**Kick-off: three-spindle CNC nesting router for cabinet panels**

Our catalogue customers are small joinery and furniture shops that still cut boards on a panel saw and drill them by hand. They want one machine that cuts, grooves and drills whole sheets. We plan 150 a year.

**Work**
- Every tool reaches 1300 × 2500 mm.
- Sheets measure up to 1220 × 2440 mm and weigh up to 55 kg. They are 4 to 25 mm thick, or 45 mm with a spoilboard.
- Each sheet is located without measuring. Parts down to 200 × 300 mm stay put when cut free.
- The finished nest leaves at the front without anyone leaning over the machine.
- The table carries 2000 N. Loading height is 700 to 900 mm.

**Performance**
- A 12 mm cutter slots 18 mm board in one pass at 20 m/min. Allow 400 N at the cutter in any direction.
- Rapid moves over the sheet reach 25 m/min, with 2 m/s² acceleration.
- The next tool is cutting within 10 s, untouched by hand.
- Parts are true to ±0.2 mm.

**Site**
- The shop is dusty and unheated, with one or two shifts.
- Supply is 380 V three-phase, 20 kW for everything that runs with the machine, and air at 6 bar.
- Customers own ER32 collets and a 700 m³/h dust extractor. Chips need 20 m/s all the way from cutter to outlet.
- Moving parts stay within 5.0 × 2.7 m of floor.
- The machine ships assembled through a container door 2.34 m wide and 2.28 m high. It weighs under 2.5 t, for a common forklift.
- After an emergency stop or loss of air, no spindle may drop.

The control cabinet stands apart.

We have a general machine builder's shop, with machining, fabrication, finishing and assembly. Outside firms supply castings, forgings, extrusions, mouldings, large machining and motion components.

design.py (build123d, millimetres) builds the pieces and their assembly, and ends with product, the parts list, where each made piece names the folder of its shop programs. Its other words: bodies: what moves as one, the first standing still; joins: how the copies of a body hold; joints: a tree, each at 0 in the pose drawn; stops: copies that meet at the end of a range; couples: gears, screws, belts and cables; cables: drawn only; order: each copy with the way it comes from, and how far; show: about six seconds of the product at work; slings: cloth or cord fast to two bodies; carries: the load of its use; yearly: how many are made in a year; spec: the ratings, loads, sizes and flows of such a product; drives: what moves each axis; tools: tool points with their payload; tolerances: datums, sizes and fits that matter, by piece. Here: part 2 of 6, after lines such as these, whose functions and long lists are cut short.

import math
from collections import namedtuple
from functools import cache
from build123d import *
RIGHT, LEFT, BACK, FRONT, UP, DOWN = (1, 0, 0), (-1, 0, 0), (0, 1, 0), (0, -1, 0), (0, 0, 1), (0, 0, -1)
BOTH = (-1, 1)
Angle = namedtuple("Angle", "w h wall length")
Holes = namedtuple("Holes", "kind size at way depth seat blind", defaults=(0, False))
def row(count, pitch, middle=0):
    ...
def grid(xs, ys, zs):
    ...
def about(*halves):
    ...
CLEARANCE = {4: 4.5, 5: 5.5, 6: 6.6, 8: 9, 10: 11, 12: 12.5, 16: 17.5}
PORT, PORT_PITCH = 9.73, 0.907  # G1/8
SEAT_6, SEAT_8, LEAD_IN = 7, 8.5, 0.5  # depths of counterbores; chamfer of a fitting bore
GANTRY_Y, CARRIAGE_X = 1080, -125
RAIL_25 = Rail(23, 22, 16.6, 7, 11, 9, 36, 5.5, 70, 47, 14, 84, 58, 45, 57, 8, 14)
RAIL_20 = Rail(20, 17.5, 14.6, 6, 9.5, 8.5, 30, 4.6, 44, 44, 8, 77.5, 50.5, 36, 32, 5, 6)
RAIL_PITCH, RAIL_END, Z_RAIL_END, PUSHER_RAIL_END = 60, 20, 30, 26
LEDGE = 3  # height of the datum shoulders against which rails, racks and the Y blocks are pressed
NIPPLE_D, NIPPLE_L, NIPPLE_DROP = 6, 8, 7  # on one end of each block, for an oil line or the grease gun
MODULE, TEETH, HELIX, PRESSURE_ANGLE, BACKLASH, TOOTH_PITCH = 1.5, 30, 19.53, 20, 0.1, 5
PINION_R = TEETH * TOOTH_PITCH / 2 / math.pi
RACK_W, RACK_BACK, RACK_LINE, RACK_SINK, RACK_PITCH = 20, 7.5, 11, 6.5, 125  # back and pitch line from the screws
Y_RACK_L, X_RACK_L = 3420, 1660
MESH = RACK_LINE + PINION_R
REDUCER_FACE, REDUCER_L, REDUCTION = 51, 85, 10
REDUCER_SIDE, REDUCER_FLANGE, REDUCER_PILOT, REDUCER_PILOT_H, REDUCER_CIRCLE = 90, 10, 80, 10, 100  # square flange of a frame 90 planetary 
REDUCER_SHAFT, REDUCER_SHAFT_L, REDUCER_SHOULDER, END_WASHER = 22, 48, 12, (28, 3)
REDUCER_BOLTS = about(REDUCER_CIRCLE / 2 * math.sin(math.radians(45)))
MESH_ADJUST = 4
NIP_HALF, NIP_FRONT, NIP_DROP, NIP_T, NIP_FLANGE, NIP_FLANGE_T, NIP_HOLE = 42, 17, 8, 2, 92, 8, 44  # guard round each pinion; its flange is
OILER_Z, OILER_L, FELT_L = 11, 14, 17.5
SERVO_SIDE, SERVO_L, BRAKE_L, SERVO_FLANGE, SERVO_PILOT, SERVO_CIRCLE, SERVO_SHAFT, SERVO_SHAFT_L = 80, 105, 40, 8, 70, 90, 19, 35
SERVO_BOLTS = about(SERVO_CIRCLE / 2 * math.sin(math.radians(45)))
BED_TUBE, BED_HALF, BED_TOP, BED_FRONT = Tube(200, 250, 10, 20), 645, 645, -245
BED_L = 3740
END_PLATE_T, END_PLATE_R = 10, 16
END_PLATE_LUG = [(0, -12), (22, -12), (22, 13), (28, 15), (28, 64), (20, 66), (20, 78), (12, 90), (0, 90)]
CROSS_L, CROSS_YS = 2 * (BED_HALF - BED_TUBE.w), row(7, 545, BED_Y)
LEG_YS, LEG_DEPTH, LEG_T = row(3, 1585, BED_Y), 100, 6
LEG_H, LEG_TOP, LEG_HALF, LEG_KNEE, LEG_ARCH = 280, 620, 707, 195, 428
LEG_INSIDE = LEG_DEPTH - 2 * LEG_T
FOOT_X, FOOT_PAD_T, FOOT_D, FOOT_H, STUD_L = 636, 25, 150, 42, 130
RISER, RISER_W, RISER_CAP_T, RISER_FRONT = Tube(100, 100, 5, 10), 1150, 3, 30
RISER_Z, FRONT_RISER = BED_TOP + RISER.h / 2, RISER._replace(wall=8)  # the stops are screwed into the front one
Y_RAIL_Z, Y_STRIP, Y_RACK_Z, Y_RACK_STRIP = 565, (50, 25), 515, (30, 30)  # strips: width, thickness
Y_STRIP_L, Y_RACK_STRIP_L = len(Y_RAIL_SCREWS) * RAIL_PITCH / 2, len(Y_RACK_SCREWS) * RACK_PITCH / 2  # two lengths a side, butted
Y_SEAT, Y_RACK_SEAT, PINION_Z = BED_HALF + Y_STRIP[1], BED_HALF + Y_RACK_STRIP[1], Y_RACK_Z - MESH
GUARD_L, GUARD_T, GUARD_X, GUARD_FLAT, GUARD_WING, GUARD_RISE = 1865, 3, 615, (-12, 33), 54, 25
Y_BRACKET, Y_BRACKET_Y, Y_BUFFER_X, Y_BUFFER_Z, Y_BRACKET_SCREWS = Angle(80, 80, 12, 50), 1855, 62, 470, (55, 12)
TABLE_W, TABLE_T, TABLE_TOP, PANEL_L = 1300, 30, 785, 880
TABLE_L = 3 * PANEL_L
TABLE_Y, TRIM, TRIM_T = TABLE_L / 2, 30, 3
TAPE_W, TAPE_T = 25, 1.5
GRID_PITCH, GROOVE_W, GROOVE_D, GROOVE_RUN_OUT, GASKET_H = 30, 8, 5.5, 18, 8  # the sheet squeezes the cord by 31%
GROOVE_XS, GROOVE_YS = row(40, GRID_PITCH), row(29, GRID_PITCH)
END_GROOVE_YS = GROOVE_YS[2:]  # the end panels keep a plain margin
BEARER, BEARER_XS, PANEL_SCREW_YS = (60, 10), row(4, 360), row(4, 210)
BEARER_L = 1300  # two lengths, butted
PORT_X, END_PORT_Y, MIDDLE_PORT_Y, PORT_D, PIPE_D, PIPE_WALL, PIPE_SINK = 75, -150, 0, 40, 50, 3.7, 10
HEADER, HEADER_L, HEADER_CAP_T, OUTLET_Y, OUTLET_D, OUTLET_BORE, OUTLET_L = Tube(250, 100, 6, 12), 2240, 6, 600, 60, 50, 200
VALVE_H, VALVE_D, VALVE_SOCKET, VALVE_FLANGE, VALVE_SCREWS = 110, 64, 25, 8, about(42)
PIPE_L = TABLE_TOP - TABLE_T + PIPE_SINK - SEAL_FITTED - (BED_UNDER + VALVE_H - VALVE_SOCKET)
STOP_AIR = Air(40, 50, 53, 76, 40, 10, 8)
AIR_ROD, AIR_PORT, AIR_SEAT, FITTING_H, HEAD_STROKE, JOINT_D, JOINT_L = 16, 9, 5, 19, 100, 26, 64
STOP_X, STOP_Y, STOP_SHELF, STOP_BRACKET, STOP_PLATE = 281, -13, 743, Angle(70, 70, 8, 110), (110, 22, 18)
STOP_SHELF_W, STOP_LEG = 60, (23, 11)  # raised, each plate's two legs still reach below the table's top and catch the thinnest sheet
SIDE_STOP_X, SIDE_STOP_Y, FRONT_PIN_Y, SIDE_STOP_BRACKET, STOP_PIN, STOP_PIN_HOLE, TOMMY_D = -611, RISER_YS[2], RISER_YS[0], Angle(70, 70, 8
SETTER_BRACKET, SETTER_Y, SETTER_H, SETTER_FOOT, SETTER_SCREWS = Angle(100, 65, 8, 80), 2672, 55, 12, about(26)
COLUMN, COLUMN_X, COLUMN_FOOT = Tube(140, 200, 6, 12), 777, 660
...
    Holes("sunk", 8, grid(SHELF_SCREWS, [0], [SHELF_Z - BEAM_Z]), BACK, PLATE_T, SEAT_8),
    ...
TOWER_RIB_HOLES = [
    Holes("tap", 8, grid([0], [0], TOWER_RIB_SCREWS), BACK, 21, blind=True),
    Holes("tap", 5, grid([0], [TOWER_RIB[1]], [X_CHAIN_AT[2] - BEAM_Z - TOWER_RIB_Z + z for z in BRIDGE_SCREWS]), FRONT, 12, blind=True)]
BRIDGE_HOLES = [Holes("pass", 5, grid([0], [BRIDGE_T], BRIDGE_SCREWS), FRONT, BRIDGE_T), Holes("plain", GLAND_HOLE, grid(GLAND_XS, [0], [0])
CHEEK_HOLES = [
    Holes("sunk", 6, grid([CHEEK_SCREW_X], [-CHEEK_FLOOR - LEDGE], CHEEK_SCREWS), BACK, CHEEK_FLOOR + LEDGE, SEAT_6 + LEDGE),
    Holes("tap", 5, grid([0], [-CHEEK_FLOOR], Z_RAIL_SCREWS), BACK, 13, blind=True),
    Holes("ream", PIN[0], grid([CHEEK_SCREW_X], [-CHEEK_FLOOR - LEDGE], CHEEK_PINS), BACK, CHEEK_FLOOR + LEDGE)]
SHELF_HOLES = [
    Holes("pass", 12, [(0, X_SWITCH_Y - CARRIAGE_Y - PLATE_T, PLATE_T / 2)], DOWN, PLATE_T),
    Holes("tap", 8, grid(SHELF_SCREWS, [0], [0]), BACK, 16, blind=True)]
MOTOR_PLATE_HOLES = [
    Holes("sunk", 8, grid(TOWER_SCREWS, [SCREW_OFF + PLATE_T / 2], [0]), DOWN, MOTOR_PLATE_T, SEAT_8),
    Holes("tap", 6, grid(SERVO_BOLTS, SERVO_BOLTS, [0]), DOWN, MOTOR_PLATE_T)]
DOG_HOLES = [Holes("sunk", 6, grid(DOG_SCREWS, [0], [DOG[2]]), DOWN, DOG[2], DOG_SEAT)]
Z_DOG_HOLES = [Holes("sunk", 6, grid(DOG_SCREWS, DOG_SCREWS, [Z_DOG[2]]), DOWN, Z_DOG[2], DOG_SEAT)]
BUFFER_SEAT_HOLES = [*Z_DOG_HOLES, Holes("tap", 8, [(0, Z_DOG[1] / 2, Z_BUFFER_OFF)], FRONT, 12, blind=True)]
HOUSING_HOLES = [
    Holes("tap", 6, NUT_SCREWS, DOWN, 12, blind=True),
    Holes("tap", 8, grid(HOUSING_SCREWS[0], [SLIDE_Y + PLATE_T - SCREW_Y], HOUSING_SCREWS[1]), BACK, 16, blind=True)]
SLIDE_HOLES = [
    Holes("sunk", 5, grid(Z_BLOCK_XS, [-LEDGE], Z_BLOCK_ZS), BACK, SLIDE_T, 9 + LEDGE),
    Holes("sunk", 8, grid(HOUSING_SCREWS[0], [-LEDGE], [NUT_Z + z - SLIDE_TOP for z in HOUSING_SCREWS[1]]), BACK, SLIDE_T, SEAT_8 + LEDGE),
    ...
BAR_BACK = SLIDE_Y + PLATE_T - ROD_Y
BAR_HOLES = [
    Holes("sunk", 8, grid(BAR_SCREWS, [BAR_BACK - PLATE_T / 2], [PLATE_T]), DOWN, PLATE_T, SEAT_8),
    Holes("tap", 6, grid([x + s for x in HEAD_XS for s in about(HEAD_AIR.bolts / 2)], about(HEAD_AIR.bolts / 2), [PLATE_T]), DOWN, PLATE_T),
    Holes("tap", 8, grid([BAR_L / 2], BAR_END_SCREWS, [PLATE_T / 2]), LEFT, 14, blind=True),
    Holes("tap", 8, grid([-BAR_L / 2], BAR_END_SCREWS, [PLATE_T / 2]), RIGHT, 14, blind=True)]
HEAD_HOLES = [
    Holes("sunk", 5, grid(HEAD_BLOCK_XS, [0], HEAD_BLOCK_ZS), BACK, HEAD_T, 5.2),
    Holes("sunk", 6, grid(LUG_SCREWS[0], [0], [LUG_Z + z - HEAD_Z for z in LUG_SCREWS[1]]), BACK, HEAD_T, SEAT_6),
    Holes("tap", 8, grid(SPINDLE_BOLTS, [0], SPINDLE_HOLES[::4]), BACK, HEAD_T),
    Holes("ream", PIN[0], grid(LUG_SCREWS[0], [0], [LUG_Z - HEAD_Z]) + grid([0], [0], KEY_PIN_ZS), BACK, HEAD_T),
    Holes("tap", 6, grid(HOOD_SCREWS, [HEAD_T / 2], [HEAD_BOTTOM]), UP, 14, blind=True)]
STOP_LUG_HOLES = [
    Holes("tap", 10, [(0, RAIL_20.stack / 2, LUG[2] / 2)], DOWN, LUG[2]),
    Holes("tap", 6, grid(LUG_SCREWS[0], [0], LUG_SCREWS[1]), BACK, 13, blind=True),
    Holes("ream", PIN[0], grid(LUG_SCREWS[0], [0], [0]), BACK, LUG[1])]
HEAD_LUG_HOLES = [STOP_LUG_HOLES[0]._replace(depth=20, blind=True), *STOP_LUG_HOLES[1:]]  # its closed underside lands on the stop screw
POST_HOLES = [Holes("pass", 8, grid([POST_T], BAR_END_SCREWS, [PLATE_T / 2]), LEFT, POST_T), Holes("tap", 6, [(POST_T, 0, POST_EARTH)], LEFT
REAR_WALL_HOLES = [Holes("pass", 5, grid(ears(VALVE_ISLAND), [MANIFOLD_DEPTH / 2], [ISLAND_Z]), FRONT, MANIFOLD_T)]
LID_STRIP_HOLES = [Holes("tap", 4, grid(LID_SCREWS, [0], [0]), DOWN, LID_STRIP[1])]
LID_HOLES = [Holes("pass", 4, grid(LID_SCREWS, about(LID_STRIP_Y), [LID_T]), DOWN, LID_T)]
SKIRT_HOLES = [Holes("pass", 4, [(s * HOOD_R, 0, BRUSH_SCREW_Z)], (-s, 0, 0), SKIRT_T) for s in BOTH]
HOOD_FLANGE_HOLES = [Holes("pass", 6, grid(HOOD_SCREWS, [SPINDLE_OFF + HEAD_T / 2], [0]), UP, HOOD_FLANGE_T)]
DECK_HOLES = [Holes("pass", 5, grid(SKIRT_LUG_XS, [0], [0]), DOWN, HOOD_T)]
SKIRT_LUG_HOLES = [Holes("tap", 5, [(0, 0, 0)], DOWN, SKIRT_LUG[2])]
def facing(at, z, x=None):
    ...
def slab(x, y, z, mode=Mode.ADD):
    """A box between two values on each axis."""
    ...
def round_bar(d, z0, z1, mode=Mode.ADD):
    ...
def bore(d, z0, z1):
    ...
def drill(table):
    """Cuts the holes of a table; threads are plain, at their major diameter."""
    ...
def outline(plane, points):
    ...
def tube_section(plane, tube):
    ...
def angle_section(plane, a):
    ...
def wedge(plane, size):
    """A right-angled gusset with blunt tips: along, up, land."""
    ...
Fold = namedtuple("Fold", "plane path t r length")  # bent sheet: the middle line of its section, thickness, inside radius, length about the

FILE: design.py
def folded(fold):
    """The section of a bent sheet."""
    points = [Vector(p) for p in fold.path]
    ways = [(b - a).normalized() for a, b in zip(points, points[1:])]
    normals = [Vector(-w.Y, w.X) for w in ways]
    mitres = [normals[0], *((a + b) / (1 + a.dot(b)) for a, b in zip(normals, normals[1:])), normals[-1]]
    sides = {s: [p + m * (s * fold.t / 2) for p, m in zip(points, mitres)] for s in BOTH}
    with BuildSketch(fold.plane) as sketch:
        with BuildLine():
            Polyline(*sides[-1], *reversed(sides[1]), close=True)
        make_face()
        for k, (a, b) in enumerate(zip(ways, ways[1:]), 1):
            for s in BOTH:
                fillet(sketch.vertices().sort_by_distance(sides[s][k])[0], fold.r if s * a.cross(b).Z > 0 else fold.r + fold.t)
    return sketch.sketch


def channel(length, width, height, t):
    side = width / 2 - t / 2
    return Fold(Plane.YZ, [(-side, height), (-side, t / 2), (side, t / 2), (side, height)], t, t, length)


def bent_piece(fold, table=()):
    with BuildPart() as piece:
        extrude(folded(fold), fold.length / 2, dir=fold.plane.z_dir, both=True)
        drill(table)
    return piece.part


def tube_piece(plane, tube, length, table=()):
    with BuildPart() as piece:
        extrude(tube_section(plane, tube), length / 2, both=True)
        drill(table)
    return piece.part


def angle_piece(plane, size, table):
    with BuildPart() as piece:
        extrude(angle_section(plane, size), size.length / 2, both=True)
        drill(table)
    return piece.part


def strip_piece(length, size, table):
    """A flat bar along x with its working face on z = 0."""
    with BuildPart() as piece:
        Box(length, *size, align=(Align.CENTER, Align.CENTER, Align.MAX))
        drill(table)
    return piece.part


def seat_strip(length, size, edge, table):
    """A flat bar along x with a seat on z = 0, and a datum shoulder from y = -edge outward."""
    with BuildPart() as piece:
        Box(length, *size, align=(Align.CENTER, Align.CENTER, Align.MAX))
        slab(about(length / 2), (-size[0] / 2, -edge), (0, LEDGE))
        drill(table)
    return piece.part


def block_piece(size, table):
    with BuildPart() as piece:
        Box(*size, align=(Align.CENTER, Align.CENTER, Align.MIN))
        drill(table)
    return piece.part


def cap_piece(tube, t):
    with BuildPart() as piece:
        with BuildSketch():
            RectangleRounded(tube.w, tube.h, tube.r)
        extrude(amount=t)
    return piece.part


def pipe_piece(d, wall, length):
    with BuildPart() as piece:
        with BuildSketch():
            Circle(d / 2)
            Circle(d / 2 - wall, mode=Mode.SUBTRACT)
        extrude(amount=length)
    return piece.part


def mesh_slots():
    """The window for a reducer's pilot and the slots for its screws, long in y to set the mesh."""
    SlotCenterToCenter(MESH_ADJUST, REDUCER_PILOT + 0.2, rotation=90)
    with Locations(*grid(REDUCER_BOLTS, REDUCER_BOLTS, [0])):
        SlotCenterToCenter(MESH_ADJUST, CLEARANCE[6], rotation=90)


GUARD_FOLD = Fold(Plane.XZ, [(GUARD_FLAT[0], GUARD_T / 2), (GUARD_FLAT[1], GUARD_T / 2), (GUARD_FLAT[1] + GUARD_WING, GUARD_RISE + GUARD_T / 2)], GUARD_T, GUARD_T, GUARD_L)
LEG_SIDE_FOLD = Fold(Plane.XZ, [(-LEG_T / 2, LEG_KNEE - LEG_H), (-LEG_T / 2, -1), (LEG_TOP - LEG_HALF - 2, LEG_KNEE - 4)], LEG_T, 8, LEG_INSIDE)
X_TRAY_FOLD, Y_TRAY_FOLD, SADDLE_FOLD = channel(X_TRAY_L, *TRAY, TRAY_T), channel(Y_TRAY_L, *TRAY, TRAY_T), channel(*SADDLE, SADDLE_T)
BRIDGE_TOP = BRIDGE[2] - BRIDGE_BELOW - BRIDGE_T / 2
BRIDGE_FOLD = Fold(Plane.YZ, [(BRIDGE_T / 2, -BRIDGE_BELOW), (BRIDGE_T / 2, BRIDGE_TOP), (BRIDGE[1], BRIDGE_TOP)], BRIDGE_T, BRIDGE_T, BRIDGE[0])
ARM_FOLD = Fold(Plane.YZ, [(ARM_T / 2, 0), (ARM_T / 2, ARM_H - ARM_T / 2), (ARM_L, ARM_H - ARM_T / 2)], ARM_T, 12, ARM_W)
HANGER_FOLD = Fold(Plane.YZ, [(HANGER_T / 2, HANGER_BOTTOM - PUSHER_SHELF), (HANGER_T / 2, HANGER_T / 2), (HANGER_REACH, HANGER_T / 2)], HANGER_T, 12, HANGER_W)
NIP_FOLD = Fold(Plane.XY, [(-NIP_HALF, -NIP_FRONT), (-NIP_HALF, NIP_HALF), (NIP_HALF, NIP_HALF), (NIP_HALF, -NIP_FRONT)], NIP_T, NIP_T, NIP_H)
COVER_H = BASE_UNDER - COVER_LID_T - COVER_BOTTOM
COVER_FOLD = Fold(Plane.XY, [(x - COLUMN_X, s * (COVER_L - COVER_T) / 2) for x, s in ((COVER_IN, -1), (COVER_OUT - COVER_T / 2, -1), (COVER_OUT - COVER_T / 2, 1), (COVER_IN, 1))], COVER_T, COVER_T, COVER_H)
WALL_X, WALL_Y, WALL_H, SNOUT_X = (MANIFOLD_W - MANIFOLD_T) / 2, (MANIFOLD_DEPTH - MANIFOLD_T) / 2, MANIFOLD_H - MANIFOLD_T, (SNOUT_W - MANIFOLD_T) / 2
WALL_PLANE = Plane.XY.offset(MANIFOLD_T + WALL_H / 2)
REAR_WALL_FOLD = Fold(WALL_PLANE, [(-WALL_X, MANIFOLD_T / 2 - WALL_Y), (-WALL_X, WALL_Y), (WALL_X, WALL_Y), (WALL_X, MANIFOLD_T / 2 - WALL_Y)], MANIFOLD_T, MANIFOLD_T, WALL_H)
FRONT_WALL_FOLD = Fold(WALL_PLANE, [(-MANIFOLD_W / 2, -WALL_Y), (-SNOUT_X, -WALL_Y), (-SNOUT_X, -WALL_Y - SNOUT_L), (SNOUT_X, -WALL_Y - SNOUT_L), (SNOUT_X, -WALL_Y), (MANIFOLD_W / 2, -WALL_Y)], MANIFOLD_T, MANIFOLD_T, WALL_H)
SKIRT_SEAM = 0.5


# Bed

@cache
def make_bed_tube():
    return tube_piece(Plane.XZ, BED_TUBE, BED_L, BED_TUBE_HOLES)


@cache
def make_bed_end_plate():
    with BuildPart() as plate:
        with BuildSketch(Plane.XZ):
            RectangleRounded(BED_TUBE.w, BED_TUBE.h, END_PLATE_R)
            with Locations((BED_TUBE.w / 2, 0)):  # the lug hides the ends of the rail and rack strips
                Polygon(*END_PLATE_LUG, align=None)
        extrude(amount=END_PLATE_T / 2, both=True)
    return plate.part


@cache
def make_cross_tube():
    return tube_piece(Plane.YZ, BED_TUBE, CROSS_L)


def leg_outline():
    half = [(LEG_ARCH, FOOT_PAD_T - LEG_H), (LEG_ARCH, -LEG_H), (LEG_HALF, -LEG_H), (LEG_HALF, -LEG_KNEE), (LEG_TOP, 0)]
    return outline(Plane.XZ, half + [(-x, z) for x, z in reversed(half)])


@cache
def make_leg_plate():
    with BuildPart() as plate:
        extrude(leg_outline(), LEG_T / 2, both=True)
    return plate.part


@cache
def make_middle_leg_plate():
    with BuildPart() as plate:
        extrude(leg_outline(), LEG_T / 2, both=True)
        Box(HEADER.w + 2, LEG_T, 2 * HEADER.h + 2, mode=Mode.SUBTRACT)  # notch for the vacuum header
        drill(MIDDLE_LEG_HOLES)
    return plate.part


@cache
def make_leg_side():
    return bent_piece(LEG_SIDE_FOLD)


@cache
def make_leg_floor():
    return strip_piece(2 * LEG_ARCH, (LEG_INSIDE, LEG_T), ())


@cache
def make_foot_pad():
    with BuildPart() as pad:
        slab((LEG_ARCH - FOOT_X, LEG_HALF - LEG_T - FOOT_X), about(LEG_INSIDE / 2), (0, FOOT_PAD_T))
        drill(FOOT_PAD_HOLES)
    return pad.part


@cache
def make_riser():
    return tube_piece(Plane.YZ, RISER, RISER_W - 2 * RISER_CAP_T)


@cache
def make_front_riser():
    return tube_piece(Plane.YZ, FRONT_RISER, RISER_W - 2 * RISER_CAP_T, FRONT_RISER_HOLES)


@cache
def make_riser_cap():
    return cap_piece(RISER, RISER_CAP_T)


@cache
def make_table_bearer():
    return strip_piece(BEARER_L, BEARER, BEARER_HOLES)


@cache
def make_y_rail_strip():
    return seat_strip(Y_STRIP_L, Y_STRIP, RAIL_25.w / 2, Y_STRIP_HOLES)


@cache
def make_y_rack_strip():
    return seat_strip(Y_RACK_STRIP_L, Y_RACK_STRIP, RACK_BACK, Y_RACK_STRIP_HOLES)


@cache
def make_vacuum_header():
    return tube_piece(Plane.XZ, HEADER, HEADER_L, HEADER_HOLES)


@cache
def make_header_cap():
    return cap_piece(HEADER, HEADER_CAP_T)


@cache
def make_header_outlet():
    return pipe_piece(OUTLET_D, (OUTLET_D - OUTLET_BORE) / 2, OUTLET_L)


@cache
def make_vacuum_pipe():
    return pipe_piece(PIPE_D, PIPE_WALL, PIPE_L)


@cache
def make_y_chain_tray():
    return bent_piece(Y_TRAY_FOLD, Y_TRAY_HOLES)


@cache
def make_rail_guard():
    return bent_piece(GUARD_FOLD, GUARD_HOLES)


@cache
def make_y_buffer_bracket():
    return angle_piece(Plane.XY, Y_BRACKET, Y_BRACKET_HOLES)


# Table and sheet stops

def groove_grid(ys, run_out):
    """The grooves of a panel: at the front the lengthwise ones may run out past the field of square lands."""
    with BuildSketch() as field:
        with Locations(*grid(GROOVE_XS, [(ys[0] - run_out + ys[-1]) / 2], [0])):
            SlotCenterToCenter(ys[-1] - ys[0] + run_out, GROOVE_W, rotation=90)
        with Locations(*grid([0], ys, [0])):
            Rectangle(2 * GROOVE_XS[-1], GROOVE_W)
    return field.sketch


def table_panel(port_y, trimmed, table):
    """A panel with two vacuum zones, its top on z = 0; trimmed: the edge trim runs along its front too."""
    half, front = TABLE_W / 2 - TRIM_T - TAPE_T, -PANEL_L / 2
    grooves = groove_grid(END_GROOVE_YS, GROOVE_RUN_OUT) if trimmed else groove_grid(GROOVE_YS, 0)
    with BuildPart() as panel:
        slab(about(half), (front + (TRIM_T + TAPE_T) * trimmed, -front), (-TABLE_T, -TRIM_T))
        slab(about(TABLE_W / 2 - TRIM), (front + TRIM * trimmed, -front), (-TRIM_T, 0))
        drill(table)
        with Locations(*grid(about(PORT_X), [port_y], [0])):
            bore(PORT_D, 0, -TABLE_T)
            bore(PIPE_D + 0.2, PIPE_SINK - TABLE_T, -TABLE_T)
        extrude(grooves, -GROOVE_D, dir=UP, mode=Mode.SUBTRACT)
    return panel.part


@cache
def make_end_table_panel():
    return table_panel(END_PORT_Y, True, PANEL_HOLES + FRONT_PIN_WAY)


@cache
def make_middle_table_panel():
    return table_panel(MIDDLE_PORT_Y, False, PANEL_HOLES + STOP_PIN_WAY)


def trim_piece(length):
    with BuildPart() as trim:
        extrude(angle_section(Plane.YZ, Angle(TRIM, TRIM, TRIM_T, length)), length / 2, both=True)
        mitres = [(-length / 2, 0), (length / 2, 0), (length / 2 - TRIM, TRIM), (TRIM - length / 2, TRIM)]
        extrude(outline(Plane.XY, mitres), TRIM, dir=UP, mode=Mode.INTERSECT)
    return trim.part


@cache
def make_end_trim():
    return trim_piece(TABLE_W)


@cache
def make_side_trim():
    return trim_piece(TABLE_L)


@cache
def make_stop_bracket():
    with BuildPart() as bracket:
        extrude(angle_section(Plane.YZ, STOP_BRACKET), STOP_BRACKET.length / 2, both=True)
        for s in BOTH:  # room for the stop plate's legs
            slab((s * STOP_SHELF_W / 2, s * STOP_BRACKET.length / 2), (0, STOP_BRACKET.w), (0, STOP_LEG[1]), Mode.SUBTRACT)
        drill(STOP_BRACKET_HOLES)
    return bracket.part


@cache
def make_stop_plate():
    with BuildPart() as plate:
        Box(*STOP_PLATE, align=(Align.CENTER, Align.CENTER, Align.MIN))
        with Locations(*grid(about((STOP_PLATE[0] - STOP_LEG[0]) / 2), [0], [-STOP_LEG[1] / 2])):
            Box(STOP_LEG[0], STOP_PLATE[1], STOP_LEG[1])
        drill(STOP_PLATE_HOLES)
    return plate.part


@cache
def make_side_stop_bracket():
    return angle_piece(Plane.YZ, SIDE_STOP_BRACKET, SIDE_STOP_HOLES)


@cache
def make_side_stop_pin():
    with BuildPart() as pin:
        round_bar(STOP_PIN[0], 0, STOP_PIN[1])
        drill(STOP_PIN_HOLES)
    return pin.part


@cache
def make_setter_bracket():
    return angle_piece(Plane.YZ, SETTER_BRACKET, SETTER_BRACKET_HOLES)


# Columns and beam

@cache
def make_side_plate():
    with BuildPart() as plate:
        slab((0, SIDE_T), about(SIDE_L / 2), (SIDE_STEP - Y_RAIL_Z, BASE_UNDER - Y_RAIL_Z))
        slab((0, SIDE_T), about(SIDE_LOW_L / 2), (SIDE_BOTTOM - Y_RAIL_Z, SIDE_STEP - Y_RAIL_Z))
        slab((-LEDGE, 0), about(SIDE_L / 2), (RAIL_25.block_w / 2, BASE_UNDER - Y_RAIL_Z))  # rests on the blocks
        with BuildSketch(Plane.YZ):
            with Locations((0, PINION_Z - Y_RAIL_Z)):
                mesh_slots()
        extrude(amount=SIDE_T, mode=Mode.SUBTRACT)
        drill(SIDE_PLATE_HOLES)
    return plate.part


@cache
def make_column_knee():
    with BuildPart() as knee:
        extrude(wedge(Plane.XZ, (KNEE[0], -KNEE[1], KNEE[2])), KNEE_T / 2, both=True)
    return knee.part


@cache
def make_column_base():
    with BuildPart() as base:
        slab((SIDE_X - COLUMN_X, BASE_OUT), about(BASE_L / 2), (-BASE_T, 0))
        fillet(base.edges().filter_by(Axis.Z).group_by(Axis.X)[-1], BASE_R)
        with Locations((0, GANTRY_Y - BASE_Y)):
            Hole(WAY_D / 2)
        drill(BASE_HOLES)
    return base.part


@cache
def make_column_tube():
    return tube_piece(Plane.XY, COLUMN, CAP_UNDER - COLUMN_FOOT)


@cache
def make_column_rib():
    with BuildPart() as rib:
        extrude(wedge(Plane.YZ, RIB), RIB_T / 2, both=True)
    return rib.part


@cache
def make_cap_gusset():
    with BuildPart() as gusset:
        extrude(wedge(Plane.XZ, (GUSSET[0], -GUSSET[1], GUSSET[2])), GUSSET_T / 2, both=True)
    return gusset.part


def column_flange(table):
    with BuildPart() as flange:
        Box(*CAP, CAP_T, align=(Align.CENTER, Align.CENTER, Align.MIN))
        Hole(WAY_D / 2)
        drill(table)
    return flange.part


@cache
def make_column_cap():
    return column_flange(CAP_HOLES)


@cache
def make_beam_pad():
    return column_flange(PAD_HOLES)


@cache
def make_pinion_guard_flange():
    with BuildPart() as flange:
        with BuildSketch():
            RectangleRounded(NIP_FLANGE, NIP_FLANGE, 2 * NIP_T)
            Circle(NIP_HOLE / 2, mode=Mode.SUBTRACT)
        extrude(amount=-NIP_FLANGE_T)
        drill(NIP_HOLES)
    return flange.part


@cache
def make_pinion_guard_wall():
    return bent_piece(NIP_FOLD, OILER_HOLES)


@cache
def make_drive_cover_wall():
    return bent_piece(COVER_FOLD)


@cache
def make_drive_cover_lid():
    inner = COVER_IN - COLUMN_X
    with BuildPart() as lid:
        slab((inner, COVER_OUT - COLUMN_X), about(COVER_L / 2), (-COVER_LID_T, 0))
        fillet(lid.edges().filter_by(Axis.Z).group_by(Axis.X)[-1], 2 * COVER_T)
        slab((inner, inner + COVER_NOTCH[0]), about(COVER_NOTCH[1] / 2), (-COVER_LID_T, 0), Mode.SUBTRACT)
        drill(COVER_LID_HOLES)
    return lid.part


@cache
def make_beam_tube():
    return tube_piece(Plane.YZ, BEAM, BEAM_L, BEAM_HOLES)


@cache
def make_beam_cap():
    with BuildPart() as cap:
        with BuildSketch():
            RectangleRounded(BEAM.w, BEAM.h, BEAM.r)
            RectangleRounded(*HAND_HOLE, mode=Mode.SUBTRACT)
        extrude(amount=BEAM_CAP_T)
        drill(BEAM_CAP_HOLES)
    return cap.part


@cache
def make_hand_hole_cover():
    with BuildPart() as cover:
        with BuildSketch():
            RectangleRounded(*HAND_COVER)
        extrude(amount=-HAND_COVER_T)
        drill(HAND_COVER_HOLES)
    return cover.part


@cache
def make_x_rail_strip():
    return seat_strip(BEAM_L + 2 * BEAM_CAP_T, X_STRIP, RAIL_25.w / 2, X_STRIP_HOLES)


@cache
def make_x_rack_strip():
    return seat_strip(X_RACK_L, X_RACK_STRIP, RACK_BACK, X_RACK_STRIP_HOLES)


@cache
def make_x_chain_tray():
    return bent_piece(X_TRAY_FOLD, X_TRAY_HOLES)


@cache
def make_x_buffer_plate():
    return strip_piece(X_BUFFER_PLATE[0], X_BUFFER_PLATE[1:], X_BUFFER_HOLES)


@cache
def make_chain_saddle():
    return bent_piece(SADDLE_FOLD, SADDLE_HOLES)


@cache
def make_pusher_bracket():
    with BuildPart() as bracket:
        extrude(folded(HANGER_FOLD), HANGER_W / 2, dir=RIGHT, both=True)
        with BuildSketch(Plane.XZ):
            with Locations((0, HANGER_BOTTOM - PUSHER_SHELF)):
                SlotOverall(2 * HANGER_ARCH[1], HANGER_ARCH[0], rotation=90)
        extrude(amount=-HANGER_T, mode=Mode.SUBTRACT)
        drill(PUSHER_BRACKET_HOLES)
    return bracket.part


@cache
def make_pusher_rib():
    """It stands in the bracket's corner, snipped to clear the bend."""
    low = HANGER_BOTTOM - PUSHER_SHELF
    shape = [(0, low), (HANGER_RIB_TOE, low), (HANGER_RIB_H, -HANGER_RIB_FULL), (HANGER_RIB_H, 0), (HANGER_RIB_SNIP, 0), (0, -HANGER_RIB_SNIP)]
    with BuildPart() as rib:
        extrude(outline(Plane.YZ, shape), HANGER_RIB_T / 2, both=True)
    return rib.part


@cache
def make_pusher_gusset():
    with BuildPart() as gusset:
        extrude(wedge(Plane.XZ, PUSHER_GUSSET), PUSHER_GUSSET_T / 2, both=True)
    return gusset.part


@cache
def make_pusher_bar():
    return tube_piece(Plane.YZ, PUSHER_BAR, PUSHER_L - 2 * PUSHER_CAP_T, PUSHER_BAR_HOLES)


@cache
def make_pusher_cap():
    return cap_piece(PUSHER_BAR, PUSHER_CAP_T)


@cache
def make_pusher_stem():
    """An upright with the guide rail on its front, a foot on the bar, and a nose behind for the cylinder and the stop rod."""
    back, tip = STEM_SEAT + STEM_SIDE, STOP_ROD_Y - PUSHER_Y + STEM_NOSE[0]
    hollows = [(STEM_SEAT, STEM_FOOT[1]), (back, NOSE_Z)]
    with BuildPart() as stem:
        with BuildSketch(Plane.YZ) as side:
            Polygon((-STEM_FOOT[0], 0), (back, 0), (tip, NOSE_Z - STEM_NOSE[1]), (tip, NOSE_Z), hollows[1], (back, STEM_H), (STEM_SEAT, STEM_H),
                    hollows[0], (-STEM_FOOT[0], STEM_FOOT[1]), align=None)
            fillet([side.vertices().sort_by_distance(Vector(p))[0] for p in hollows], STEM_R)
        extrude(amount=STEM_SIDE / 2, both=True)
        drill(STEM_HOLES)
    return stem.part


@cache
def make_pusher_strip():
    return strip_piece(PUSHER_STRIP[0], PUSHER_STRIP[1:], PUSHER_STRIP_HOLES)


# Carriage

@cache
def make_carriage_plate():
    with BuildPart() as plate:
        slab(about(CARRIAGE_W / 2), (0, PLATE_T), (CARRIAGE_BOTTOM, CARRIAGE_TOP))
        slab(about(TOWER_W / 2), (0, PLATE_T), (CARRIAGE_TOP, TOWER_TOP))
        fillet([e for e in plate.edges().filter_by(Axis.Y).group_by(Axis.Z)[1] if abs(e.center().X) < TOWER_W], TOWER_R)
        drill(CARRIAGE_HOLES)
    return plate.part


@cache
def make_tower_rib():
    with BuildPart() as rib:
        Box(*TOWER_RIB, align=(Align.CENTER, Align.MIN, Align.CENTER))
        drill(TOWER_RIB_HOLES)
    return rib.part


@cache
def make_cable_bridge():
    return bent_piece(BRIDGE_FOLD, BRIDGE_HOLES)

@cache
def make_carriage_cheek():
    wall, datum, step = CHEEK_OUT - CHEEK_WALL, RAIL_20.w / 2, -CHEEK_FLOOR - LEDGE
    section = [(-CHEEK_IN, 0), (-CHEEK_IN, -CHEEK_FLOOR), (datum, -CHEEK_FLOOR), (datum, step), (wall, step), (wall, -CHEEK_H), (CHEEK_OUT, -CHEEK_H), (CHEEK_OUT, 0)]
    with BuildPart() as cheek:
        extrude(outline(Plane.XY, section), CHEEK_L / 2, both=True)
        drill(CHEEK_HOLES)
    return cheek.part


@cache
def make_x_motor_shelf():
    with BuildPart() as shelf:
        slab(about(SHELF[0] / 2), (0, SHELF[1]), about(PLATE_T / 2))
        fillet(shelf.edges().filter_by(Axis.Z).group_by(Axis.Y)[-1], TOWER_R)
        with BuildSketch():
            with Locations((0, X_RACK_Y + MESH - CARRIAGE_Y - PLATE_T)):
                mesh_slots()
        extrude(amount=PLATE_T / 2, both=True, mode=Mode.SUBTRACT)
        drill(SHELF_HOLES)
    return shelf.part


@cache
def make_z_motor_plate():
    with BuildPart() as plate:
        slab(about(TOWER_W / 2), (-MOTOR_PLATE_FRONT, SCREW_OFF + PLATE_T), (-MOTOR_PLATE_T, 0))
        Hole((SERVO_PILOT + 0.1) / 2)  # pilot of an 80 frame servo
        chamfer(plate.edges().filter_by(GeomType.CIRCLE).sort_by(Axis.Z)[-1], LEAD_IN)
        drill(MOTOR_PLATE_HOLES)
    return plate.part


@cache
def make_buffer_dog():
    return block_piece(DOG, DOG_HOLES)


@cache
def make_z_dog():
    return block_piece(Z_DOG, Z_DOG_HOLES)


@cache
def make_buffer_seat():
    return block_piece(Z_DOG, BUFFER_SEAT_HOLES)


@cache
def make_chain_arm():
    return bent_piece(ARM_FOLD, ARM_HOLES)


# Z slide and heads

@cache
def make_z_plate():
    with BuildPart() as plate:
        slab(about(SLIDE_W / 2), (-LEDGE, PLATE_T), (-SLIDE_H, 0))
        with Locations(*grid(HEAD_XS, [0], [0])):  # each head's two rails lie against the walls of a shallow groove
            slab(about(HEAD_RAILS[1] + RAIL_20.w / 2), (-LEDGE, 0), (-SLIDE_H, 0), Mode.SUBTRACT)
        drill(SLIDE_HOLES)
    return plate.part


@cache
def make_nut_housing():
    front = SLIDE_Y + PLATE_T - SCREW_Y
    with BuildPart() as housing:
        slab(about(HOUSING[0] / 2), (front, front + HOUSING[1]), (-HOUSING[2], 0))
        Hole((NUT_D + 0.1) / 2)
        chamfer(housing.edges().filter_by(GeomType.CIRCLE).sort_by(Axis.Z)[-1], LEAD_IN)
        drill(HOUSING_HOLES)
    return housing.part


@cache
def make_cylinder_bar():
    with BuildPart() as bar:
        slab(about(BAR_L / 2), (-BAR_FRONT, BAR_BACK), (0, PLATE_T))
        with Locations(*grid(HEAD_XS, [0], [0])):
            Hole(BAR_HOLE / 2)
        drill(BAR_HOLES)
    return bar.part


@cache
def make_head_plate():
    with BuildPart() as plate:
        slab(about(HEAD_W / 2), (0, HEAD_T), (HEAD_BOTTOM, HEAD_TOP))
        drill(HEAD_HOLES)
    return plate.part


def lug_piece(table):
    with BuildPart() as lug:
        Box(*LUG, align=(Align.CENTER, Align.MIN, Align.CENTER))
        drill(table)
    return lug.part


@cache
def make_head_lug():
    return lug_piece(HEAD_LUG_HOLES)


@cache
def make_stop_lug():
    return lug_piece(STOP_LUG_HOLES)


# Dust manifold and hoods

@cache
def make_manifold_post():
    top, tip = POST_TOP - SLIDE_TOP, HOSE_Y + MANIFOLD_DEPTH / 2 - ROD_Y
    foot = [(-POST_W / 2, 2 * POST_ARM), (-BAR_FRONT, PLATE_T), (-BAR_FRONT, 0)]
    shape = foot + [(-y, z) for y, z in reversed(foot)] + [(POST_W / 2, top), (tip, top), (tip, top - POST_ARM), (-POST_W / 2, top - 2 * POST_ARM)]
    with BuildPart() as post:
        extrude(outline(Plane.YZ, shape), POST_T, dir=RIGHT)
        drill(POST_HOLES)
    return post.part


def manifold_plan():
    Rectangle(MANIFOLD_W, MANIFOLD_DEPTH)
    with Locations((0, -(MANIFOLD_DEPTH + SNOUT_L) / 2)):
        Rectangle(SNOUT_W, SNOUT_L)


@cache
def make_manifold_floor():
    with BuildPart() as floor:
        with BuildSketch():
            manifold_plan()
            with Locations(*grid(HEAD_XS, [0], [0])):
                Circle(DUST_PORT / 2, mode=Mode.SUBTRACT)
        extrude(amount=MANIFOLD_T)
    return floor.part


@cache
def make_manifold_rear_wall():
    return bent_piece(REAR_WALL_FOLD, REAR_WALL_HOLES)


@cache
def make_manifold_front_wall():
    return bent_piece(FRONT_WALL_FOLD)


@cache
def make_lid_strip():
    return strip_piece(MANIFOLD_W - 4 * MANIFOLD_T, LID_STRIP, LID_STRIP_HOLES)


@cache
def make_manifold_lid():
    with BuildPart() as lid:
        with BuildSketch():
            manifold_plan()
            with Locations(*grid(HEAD_XS, [0], [0])):
                Circle((GATE_NOSE + 0.4) / 2, mode=Mode.SUBTRACT)
            with Locations((0, DUCT_Y)):
                Circle(DUCT_D / 2 - SPIGOT_WALL, mode=Mode.SUBTRACT)
        extrude(amount=LID_T)
        drill(LID_HOLES)
    return lid.part


@cache
def make_duct_spigot():
    return pipe_piece(DUCT_D, SPIGOT_WALL, DUCT_L)


@cache
def make_hose_spigot():
    return pipe_piece(HOSE_BORE, SPIGOT_WALL, SPIGOT_L)


@cache
def make_gate_disc():
    with BuildPart() as disc:
        round_bar(DISC_D, 0, DISC_T)
        Hole(CLEARANCE[GATE_ROD] / 2)
    return disc.part


@cache
def make_hood_deck():
    with BuildPart() as deck:
        with BuildSketch():
            SlotCenterToCenter(HOOD_SPAN, 2 * HOOD_R, rotation=90)
            with Locations((0, HOOD_SPAN / 2)):
                Circle(NOSE_HOLE / 2, mode=Mode.SUBTRACT)
            with Locations((0, -HOOD_SPAN / 2)):
                Circle(DUST_PORT / 2, mode=Mode.SUBTRACT)
        extrude(amount=-HOOD_T)
        drill(DECK_HOLES)
    return deck.part


@cache
def make_hood_skirt():
    with BuildPart() as skirt:
        with BuildSketch(Plane.XY.offset(-HOOD_H)):
            SlotCenterToCenter(HOOD_SPAN, 2 * HOOD_R, rotation=90)
            SlotCenterToCenter(HOOD_SPAN, 2 * (HOOD_R - SKIRT_T), rotation=90, mode=Mode.SUBTRACT)
            with Locations((HOOD_R, HOOD_SPAN / 4)):  # welded seam
                Rectangle(4 * SKIRT_T, SKIRT_SEAM, mode=Mode.SUBTRACT)
        extrude(amount=HOOD_H - HOOD_T)
        drill(SKIRT_HOLES)
    return skirt.part


@cache
def make_skirt_lug():
    return strip_piece(SKIRT_LUG[0], SKIRT_LUG[1:], SKIRT_LUG_HOLES)


@cache
def make_hood_collar():
    return pipe_piece(COLLAR_D, SPIGOT_WALL, COLLAR_H)


@cache
def make_hood_flange():
    with BuildPart() as flange:
        with BuildSketch():
            Circle(HOOD_FLANGE_R)
            Rectangle(2 * HOOD_FLANGE_R, HOOD_FLANGE_BACK, align=(Align.CENTER, Align.MIN))
            Circle(NOSE_HOLE / 2, mode=Mode.SUBTRACT)
        extrude(amount=HOOD_FLANGE_T)
        drill(HOOD_FLANGE_HOLES)
    return flange.part


# Bought parts, each with the holes that its screws pass or take

def rail_holes(rail, screws):
    return Holes("pass", rail.hole - 1, grid(screws, [0], [rail.h]), DOWN, rail.h, rail.sink)


def block_holes(rail):
    return [Holes("tap", rail.thread, grid(about(rail.along / 2), about(rail.across / 2), [rail.stack]), DOWN, rail.deep)]


def air_holes(air):
    """The ports, then the screw holes as seen from the rod's side and from the other."""
    bolts = about(air.bolts / 2)
    through = [Holes("sunk", 6, grid(bolts, bolts, [z]), way, air.length, AIR_SEAT) for z, way in ((0, DOWN), (-air.length, UP))]
    ports = Holes("tap", PORT, grid([air.side / 2], [0], (-AIR_PORT, AIR_PORT - air.length)), LEFT, 7.5)
    return [ports, *([Holes("tap", 6, grid(bolts, bolts, [0]), DOWN, 16)] if air is STOP_AIR else through)]


def rod_holes(air):
    return [Holes("tap", air.thread, [(0, 0, air.reach)], DOWN, 16)]


def ear_holes(unit):
    return [Holes("pass", 5, grid(ears(unit), [0], [EAR_T]), DOWN, EAR_T)]


def rack_holes(screws):
    return [Holes("sunk", 6, grid(screws, [0], [RACK_W]), DOWN, RACK_W, RACK_SINK)]


def chain_holes(headings):
    ends = pivots(headings)
    return [Holes("pass", 5, grid([(a[0] + b[0]) / 2], CHAIN_SCREWS, [a[1] - CHAIN_H / 2 + CHAIN_T]), DOWN, CHAIN_T) for a, b in (ends[:2], ends[-2:])]


REDUCER_HOLES = [Holes("pass", 6, grid(REDUCER_BOLTS, REDUCER_BOLTS, [REDUCER_FLANGE]), DOWN, REDUCER_FLANGE), Holes("tap", 6, grid(SERVO_BOLTS, SERVO_BOLTS, [REDUCER_L]), DOWN, 14)]
SHAFT_END_HOLES = [Holes("tap", 8, [(0, 0, -REDUCER_SHAFT_L)], UP, 19)]  # DIN 332 centre hole
SERVO_HOLES = [Holes("pass", 6, grid(SERVO_BOLTS, SERVO_BOLTS, [SERVO_FLANGE]), DOWN, SERVO_FLANGE)]
PINION_HUB, PINION_LIFT, KEY = 36, 1, 6
PINION_L = REDUCER_FACE - REDUCER_SHOULDER - PINION_LIFT  # an end screw draws the pinion against the shaft's shoulder
SETTER_HOLES = [Holes("pass", 4, grid(SETTER_SCREWS, [0], [SETTER_FOOT]), DOWN, SETTER_FOOT)]
FIXED_HOLES = [Holes("sunk", 8, grid(SUPPORT_BOLTS, [SCREW_OFF - SUPPORT_H], [FIXED_L / 2 + z for z in FIXED_BOLTS]), BACK, SUPPORT_H, SEAT_8)]
FLOATING_HOLES = [Holes("sunk", 8, grid(SUPPORT_BOLTS, [SCREW_OFF - SUPPORT_H], [FLOATING_L / 2]), BACK, SUPPORT_H, SEAT_8)]
NUT_HOLES = [Holes("pass", 6, [(x, y, NUT_FLANGE_T) for x, y, _ in NUT_SCREWS], DOWN, NUT_FLANGE_T)]
SPINDLE_FOOT_HOLES = [Holes("pass", 8, grid(SPINDLE_BOLTS, [SPINDLE_OFF - SPINDLE_FOOT_T], zs), BACK, SPINDLE_FOOT_T) for zs in (SPINDLE_HOLES[::4], SPINDLE_HOLES[1:4])]
VALVE_HOLES = [Holes("pass", 6, grid([0], VALVE_SCREWS, [VALVE_FLANGE]), DOWN, VALVE_FLANGE)]
GATE_HOLES = [Holes("tap", 5, grid([10], [0], GATE_PORTS), LEFT, 5)]
BRUSH_HOLES = [Holes("tap", 4, [(s * (HOOD_R - SKIRT_T), 0, BRUSH_SCREW_Z)], (-s, 0, 0), 5) for s in BOTH]
GATE_ROD_END = MANIFOLD_T - DISC_LIFT - MANIFOLD_H - LID_T
PLUG_Y, PLUG_TOP = -20, SPINDLE_BODY[1] + FAN_H + 40


def rail_section(rail, play=0):
    w, n, h = rail.w / 2 + play, rail.waist / 2 + play, rail.h
    half = [(w, 0), (w, 0.45 * h), (n, 0.58 * h), (n, 0.68 * h), (w, 0.8 * h), (w, 0.95 * h + play), (w - 0.05 * h, h + play)]
    return outline(Plane.YZ, half + [(-y, z) for y, z in reversed(half)])


@cache
def make_rail(rail, count, end=RAIL_END):
    with BuildPart() as piece:
        extrude(rail_section(rail), (count - 1) * RAIL_PITCH / 2 + end, both=True)
        with Locations((0, 0, rail.h)), GridLocations(RAIL_PITCH, 1, count, 1):
            CounterBoreHole(rail.hole / 2, rail.head / 2, rail.sink, rail.h)
    return piece.part


@cache
def make_block(rail):
    with BuildPart() as block:
        slab(about(rail.steel_l / 2), about(rail.body_w / 2), (rail.gap, rail.stack))
        slab(about(rail.steel_l / 2), about(rail.block_w / 2), (rail.stack - rail.flange, rail.stack))
        slab(about(rail.block_l / 2), about(rail.body_w / 2 - 0.5), (rail.gap, rail.stack - 1.5))  # end caps with wipers
        extrude(rail_section(rail, 0.05), rail.block_l, both=True, mode=Mode.SUBTRACT)
        with Locations(facing((rail.block_l / 2, 0, rail.stack - NIPPLE_DROP), RIGHT)):
            round_bar(NIPPLE_D, 0, NIPPLE_L)
        drill(block_holes(rail))
    return block.part


def flank_slope():
    return math.tan(math.radians(PRESSURE_ANGLE)) / math.cos(math.radians(HELIX))


@cache
def make_rack(length, count):
    """Teeth toward +y; the seat is z = 0."""
    lean, root, tip = math.tan(math.radians(HELIX)), -1.25 * MODULE, MODULE
    xs = row(int(length / TOOTH_PITCH) + 5, TOOTH_PITCH, -lean * (RACK_W / 2 + PINION_LIFT))
    teeth = [(x + s * (TOOTH_PITCH / 4 - BACKLASH / 4 - h * flank_slope()), RACK_LINE + h) for x in xs for s, h in ((-1, root), (-1, tip), (1, tip), (1, root))]
    with BuildPart() as rack:
        section = outline(Plane.XY, [(teeth[0][0], -RACK_BACK), (teeth[-1][0], -RACK_BACK), *reversed(teeth)])
        extrude(section, math.hypot(1, lean) * RACK_W, dir=Vector(lean, 0, 1).normalized())
        Box(length, 4 * RACK_W, 4 * RACK_W, mode=Mode.INTERSECT)
        drill(rack_holes(row(count, RACK_PITCH)))
    return rack.part


@cache
def make_pinion():
    alpha = math.atan(flank_slope())
    involute = lambda a: math.tan(a) - a
    half = lambda r: (TOOTH_PITCH / 4 - BACKLASH / 4) / PINION_R + involute(alpha) - involute(math.acos(min(PINION_R * math.cos(alpha) / r, 1)))
    radii, twist = [PINION_R + MODULE * h for h in (-1.25, 0, 1)], RACK_W * math.tan(math.radians(HELIX)) / PINION_R
    spot = lambda k, s, r: Vector(r, 0).rotate(Axis.Z, math.degrees((k + 0.5) * 2 * math.pi / TEETH + s * half(r) - twist / 2) - 90)
    with BuildSketch() as wheel:
        with BuildLine():
            for k in range(TEETH):
                for s in BOTH:
                    ThreePointArc(*[spot(k, s, r) for r in radii])
                Line(spot(k, -1, radii[2]), spot(k, 1, radii[2]))
                Line(spot(k, 1, radii[0]), spot(k + 1, -1, radii[0]))
        make_face()
    with BuildPart() as pinion:
        add(Solid.extrude_linear_with_rotation(wheel.face(), (0, 0, 0), (0, 0, RACK_W), math.degrees(twist)))
        round_bar(PINION_HUB, RACK_W, PINION_L)
        bore(REDUCER_SHAFT, 0, PINION_L)
        slab((0, REDUCER_SHAFT / 2 + 2.8), about(KEY / 2), (0, PINION_L), Mode.SUBTRACT)  # DIN 6885 keyway
    return pinion.part


@cache
def make_reducer_case():
    with BuildPart() as case:
        for z, thickness in ((0, REDUCER_FLANGE), (REDUCER_L, -20)):
            with BuildSketch(Plane.XY.offset(z)):
                RectangleRounded(REDUCER_SIDE, REDUCER_SIDE, 8)
            extrude(amount=thickness)
        round_bar(REDUCER_PILOT, -REDUCER_PILOT_H, REDUCER_L)
        bore(30.2, -REDUCER_PILOT_H, 10)
        bore(40.2, 10, REDUCER_L)
        bore(SERVO_PILOT + 0.1, REDUCER_L - 4, REDUCER_L)
        drill(REDUCER_HOLES)
    return case.part


@cache
def make_reducer_output():
    with BuildPart() as output:
        round_bar(REDUCER_SHAFT, -REDUCER_SHAFT_L, -REDUCER_SHOULDER)
        slab((0, REDUCER_SHAFT / 2 + 2.5), about(KEY / 2), (4 - REDUCER_SHAFT_L, -4 - REDUCER_SHOULDER))  # key
        round_bar(30, -REDUCER_SHOULDER, 10.1)
        round_bar(40, 10.1, 40)  # planet carrier
        drill(SHAFT_END_HOLES)
    return output.part


@cache
def make_end_washer():
    return pipe_piece(END_WASHER[0], (END_WASHER[0] - CLEARANCE[8]) / 2, END_WASHER[1])


@cache
def make_pinion_oiler():
    """Its felt wipes the tips of the teeth, which carry the oil to the rack."""
    with BuildPart() as oiler:
        extrude(key_socket(HEXAGON[6], 0, 0), 4)
        round_bar(8, 0, OILER_L)
        round_bar(6, -8, 0)
        round_bar(5, -FELT_L, 0)
        bore(4, 4, OILER_L)
    return oiler.part


@cache
def make_reducer_input():
    with BuildPart() as sleeve:
        round_bar(40, 40.5, REDUCER_L - 6)
        bore(SERVO_SHAFT, REDUCER_L - SERVO_SHAFT_L - 1, REDUCER_L)
        slab((0, 20), about(0.5), (REDUCER_L - 24, REDUCER_L), Mode.SUBTRACT)  # slit of the clamp hub
    return sleeve.part


@cache
def make_servo_case(length):
    with BuildPart() as case:
        with BuildSketch():
            RectangleRounded(SERVO_SIDE, SERVO_SIDE, 5)
        extrude(amount=SERVO_FLANGE)
        with BuildSketch() as stator:
            Rectangle(SERVO_SIDE, SERVO_SIDE)
            chamfer(stator.vertices(), 25)
        extrude(amount=length - 22)
        round_bar(SERVO_SIDE - 10, 0, length)  # encoder cover
        round_bar(SERVO_PILOT, -3, 0)
        slab(about(12), (-SERVO_SIDE / 2 - 16, 0), (length - 50, length - 24))  # plug for power, encoder and brake
        bore(SERVO_SHAFT + 0.2, -3, length - 10)
        drill(SERVO_HOLES)
    return case.part


@cache
def make_servo_shaft():
    with BuildPart() as shaft:
        round_bar(SERVO_SHAFT, -SERVO_SHAFT_L, SERVO_L - 10.1)
        chamfer(shaft.edges(), 0.5)
    return shaft.part


@cache
def make_ball_screw():
    with BuildPart() as screw:
        round_bar(SCREW_D, SCREW_BOTTOM - SCREW_TOP, 0)
        round_bar(JOURNAL, SCREW_BOTTOM - SCREW_TOP - FLOATING_L, JOURNAL_L)
        round_bar(DRIVE_END, 0, JOURNAL_L + DRIVE_END_L)
        chamfer(screw.edges().group_by(Axis.Z)[0] + screw.edges().group_by(Axis.Z)[-1], 0.5)
    return screw.part


@cache
def make_ball_nut():
    with BuildPart() as nut:
        round_bar(NUT_FLANGE, 0, NUT_FLANGE_T)
        Box(NUT_FLANGE, NUT_FLAT, 2 * NUT_FLANGE_T, mode=Mode.INTERSECT)
        round_bar(NUT_D, -NUT_L, 0)
        Hole(SCREW_D / 2 + 0.1)
        drill(NUT_HOLES)
    return nut.part


@cache
def make_screw_support(length):
    with BuildPart() as support:
        slab(about(SUPPORT_W / 2), (SCREW_OFF - SUPPORT_H, SCREW_OFF), (0, length))
        Hole(SUPPORT_RING / 2 + 0.05)
        bore(SUPPORT_RING + 6.1, 3.95, length - 3.95)
        drill(FIXED_HOLES if length == FIXED_L else FLOATING_HOLES)
    return support.part


@cache
def make_support_ring(length):
    with BuildPart() as ring:
        round_bar(SUPPORT_RING, 0, length)
        round_bar(SUPPORT_RING + 6, 4, length - 4)
        Hole(JOURNAL / 2)
    return ring.part


@cache
def make_screw_lock_nut():
    with BuildPart() as nut:
        round_bar(SUPPORT_RING - 1, 0, 2)
        slab(about(15), about(15), (2, LOCK_NUT_H))
        Hole(JOURNAL / 2)
    return nut.part


@cache
def make_coupling():
    with BuildPart() as coupling:
        round_bar(COUPLING_D, 0, COUPLING_L)
        chamfer(coupling.edges(), 1)
        bore(DRIVE_END, 0, COUPLING_L / 2 - 3)
        bore(SERVO_SHAFT, COUPLING_L / 2 + 3, COUPLING_L)
        for z in (0, COUPLING_L - 18):  # slits of the clamp hubs
            slab((0, COUPLING_D), about(0.5), (z, z + 18), Mode.SUBTRACT)
    return coupling.part


@cache
def make_air_body(air):
    """Rod side on z = 0, ports toward +x."""
    with BuildPart() as body:
        with BuildSketch():
            RectangleRounded(air.side, air.side, 6)
            with Locations(*grid(about(air.side / 5), about(air.side / 2 - 2), [0])):  # grooves for reed switches
                Rectangle(4, 4, mode=Mode.SUBTRACT)
        extrude(amount=-air.length)
        bore(AIR_ROD + 0.1, 6 - air.length, 0)
        drill(air_holes(air))
    return body.part


@cache
def make_air_rod(air):
    """The piston is left off"""
    with BuildPart() as rod:
        round_bar(AIR_ROD, 6 - air.length, air.reach)
        chamfer(rod.edges(), 0.5)
        drill(rod_holes(air))
    return rod.part


@cache
def make_reed_switch():
    with BuildPart() as switch:
        Box(4, 5, 24)
    return switch.part


@cache
def make_air_fitting(thread, flats, height, tube):
    with BuildPart() as fitting:
        with BuildSketch():
            RegularPolygon(flats / 2, 6, major_radius=False)
        extrude(amount=height / 4)
        round_bar(thread, -thread * 0.6, 0)
        round_bar(flats - 1, 0, height - 2)
        round_bar(flats - 3, 0, height)
        bore(tube, height / 3, height)
        Hole(tube / 3)
    return fitting.part


@cache
def make_throttle():
    """The needle stands on the thread's axis; the tube leaves a swivel toward +x."""
    with BuildPart() as throttle:
        extrude(key_socket(13, 0, 0), 5)
        round_bar(PORT, -0.6 * PORT, 0)
        round_bar(13, 0, 20)
        round_bar(6, 0, 30)
        with Locations(facing(THROTTLE_OUT, RIGHT)):
            round_bar(11, -THROTTLE_OUT[0], 0)
            bore(6, -12, 0)
    return throttle.part


@cache
def make_check_valve():
    """A throttle whose elbow also holds a pilot check valve, with a socket for the pilot tube and a vent button."""
    with BuildPart() as valve:
        extrude(key_socket(13, 0, 0), 5)
        round_bar(PORT, -0.6 * PORT, 0)
        round_bar(13, 0, 20)
        round_bar(6, 0, 30)
        slab((0, CHECK_OUT[0]), (-7, 16), (5.5, 18.5))
        with Locations(facing(CHECK_OUT, RIGHT)):
            bore(6, -12, 0)
        with Locations(facing(PILOT_OUT, RIGHT)):
            bore(4, -12, 0)
        with Locations((20, 8, 18.5)):
            round_bar(7, 0, 4)
    return valve.part


@cache
def make_floating_joint():
    with BuildPart() as joint:
        round_bar(10, -18, JOINT_L + 14)
        round_bar(JOINT_D, 12, JOINT_L - 20)
        with BuildSketch():
            RegularPolygon(8.5, 6, major_radius=False)
        extrude(amount=JOINT_L)
    return joint.part


@cache
def make_gate_cylinder():
    with BuildPart() as body:
        round_bar(17.5, 0, GATE_BODY)
        for z in GATE_PORTS:
            round_bar(20, z - 7, z + 7)
        round_bar(GATE_NOSE, -14, 0)
        round_bar(12, 0, GATE_NECK)
        Hole(GATE_ROD / 2 + 0.05)
        drill(GATE_HOLES)
    return body.part


@cache
def make_gate_rod():
    tip = GATE_NECK + 2 + GATE_CAP[1]
    with BuildPart() as rod:
        round_bar(GATE_CAP[0], GATE_NECK + 2, tip)  # the cap sets the stroke
        chamfer(rod.edges().group_by(Axis.Z)[-1], 4)
        round_bar(GATE_ROD, GATE_ROD_END, tip)
    return rod.part


@cache
def make_spindle_case():
    low, high = SPINDLE_BODY
    with BuildPart() as case:
        with BuildSketch(Plane.XY.offset(low)) as body:
            with Locations((0, SPINDLE_OFF - SPINDLE_DEPTH / 2)):
                Rectangle(SPINDLE_W, SPINDLE_DEPTH)
            chamfer(body.vertices().group_by(Axis.Y)[0], 6)
            with Locations((0, SPINDLE_OFF - SPINDLE_FOOT_T / 2)):
                Rectangle(SPINDLE_FOOT, SPINDLE_FOOT_T)
            with PolarLocations(46, 4):  # cooling air ducts
                Rectangle(6, 36, mode=Mode.SUBTRACT)
        extrude(amount=high - low)
        round_bar(SPINDLE_W - 3, high, high + FAN_H)  # fan cover
        fillet(case.edges().group_by(Axis.Z)[-1], 8)
        slab(about(42), about(42), (low - 8, low))
        round_bar(NOSE_D, NOSE_END, low)
        slab(about(16), (PLUG_Y - 16, PLUG_Y + 16), (high + FAN_H, PLUG_TOP))  # plug: three phases, earth, fan, thermistor
        slab(about(KEYWAY[0] / 2), (SPINDLE_OFF - KEYWAY[1], SPINDLE_OFF), SPINDLE_BODY, Mode.SUBTRACT)
        bore(SHAFT_D + 0.2, NOSE_END, high - 10)
        drill(SPINDLE_FOOT_HOLES)
    return case.part


def collet_cone(mode):
    with Locations((0, 0, SHAFT_END)):
        Cone(16, 16 - 32 * math.tan(math.radians(8)), 32, align=(Align.CENTER, Align.CENTER, Align.MIN), mode=mode)  # ER32 taper
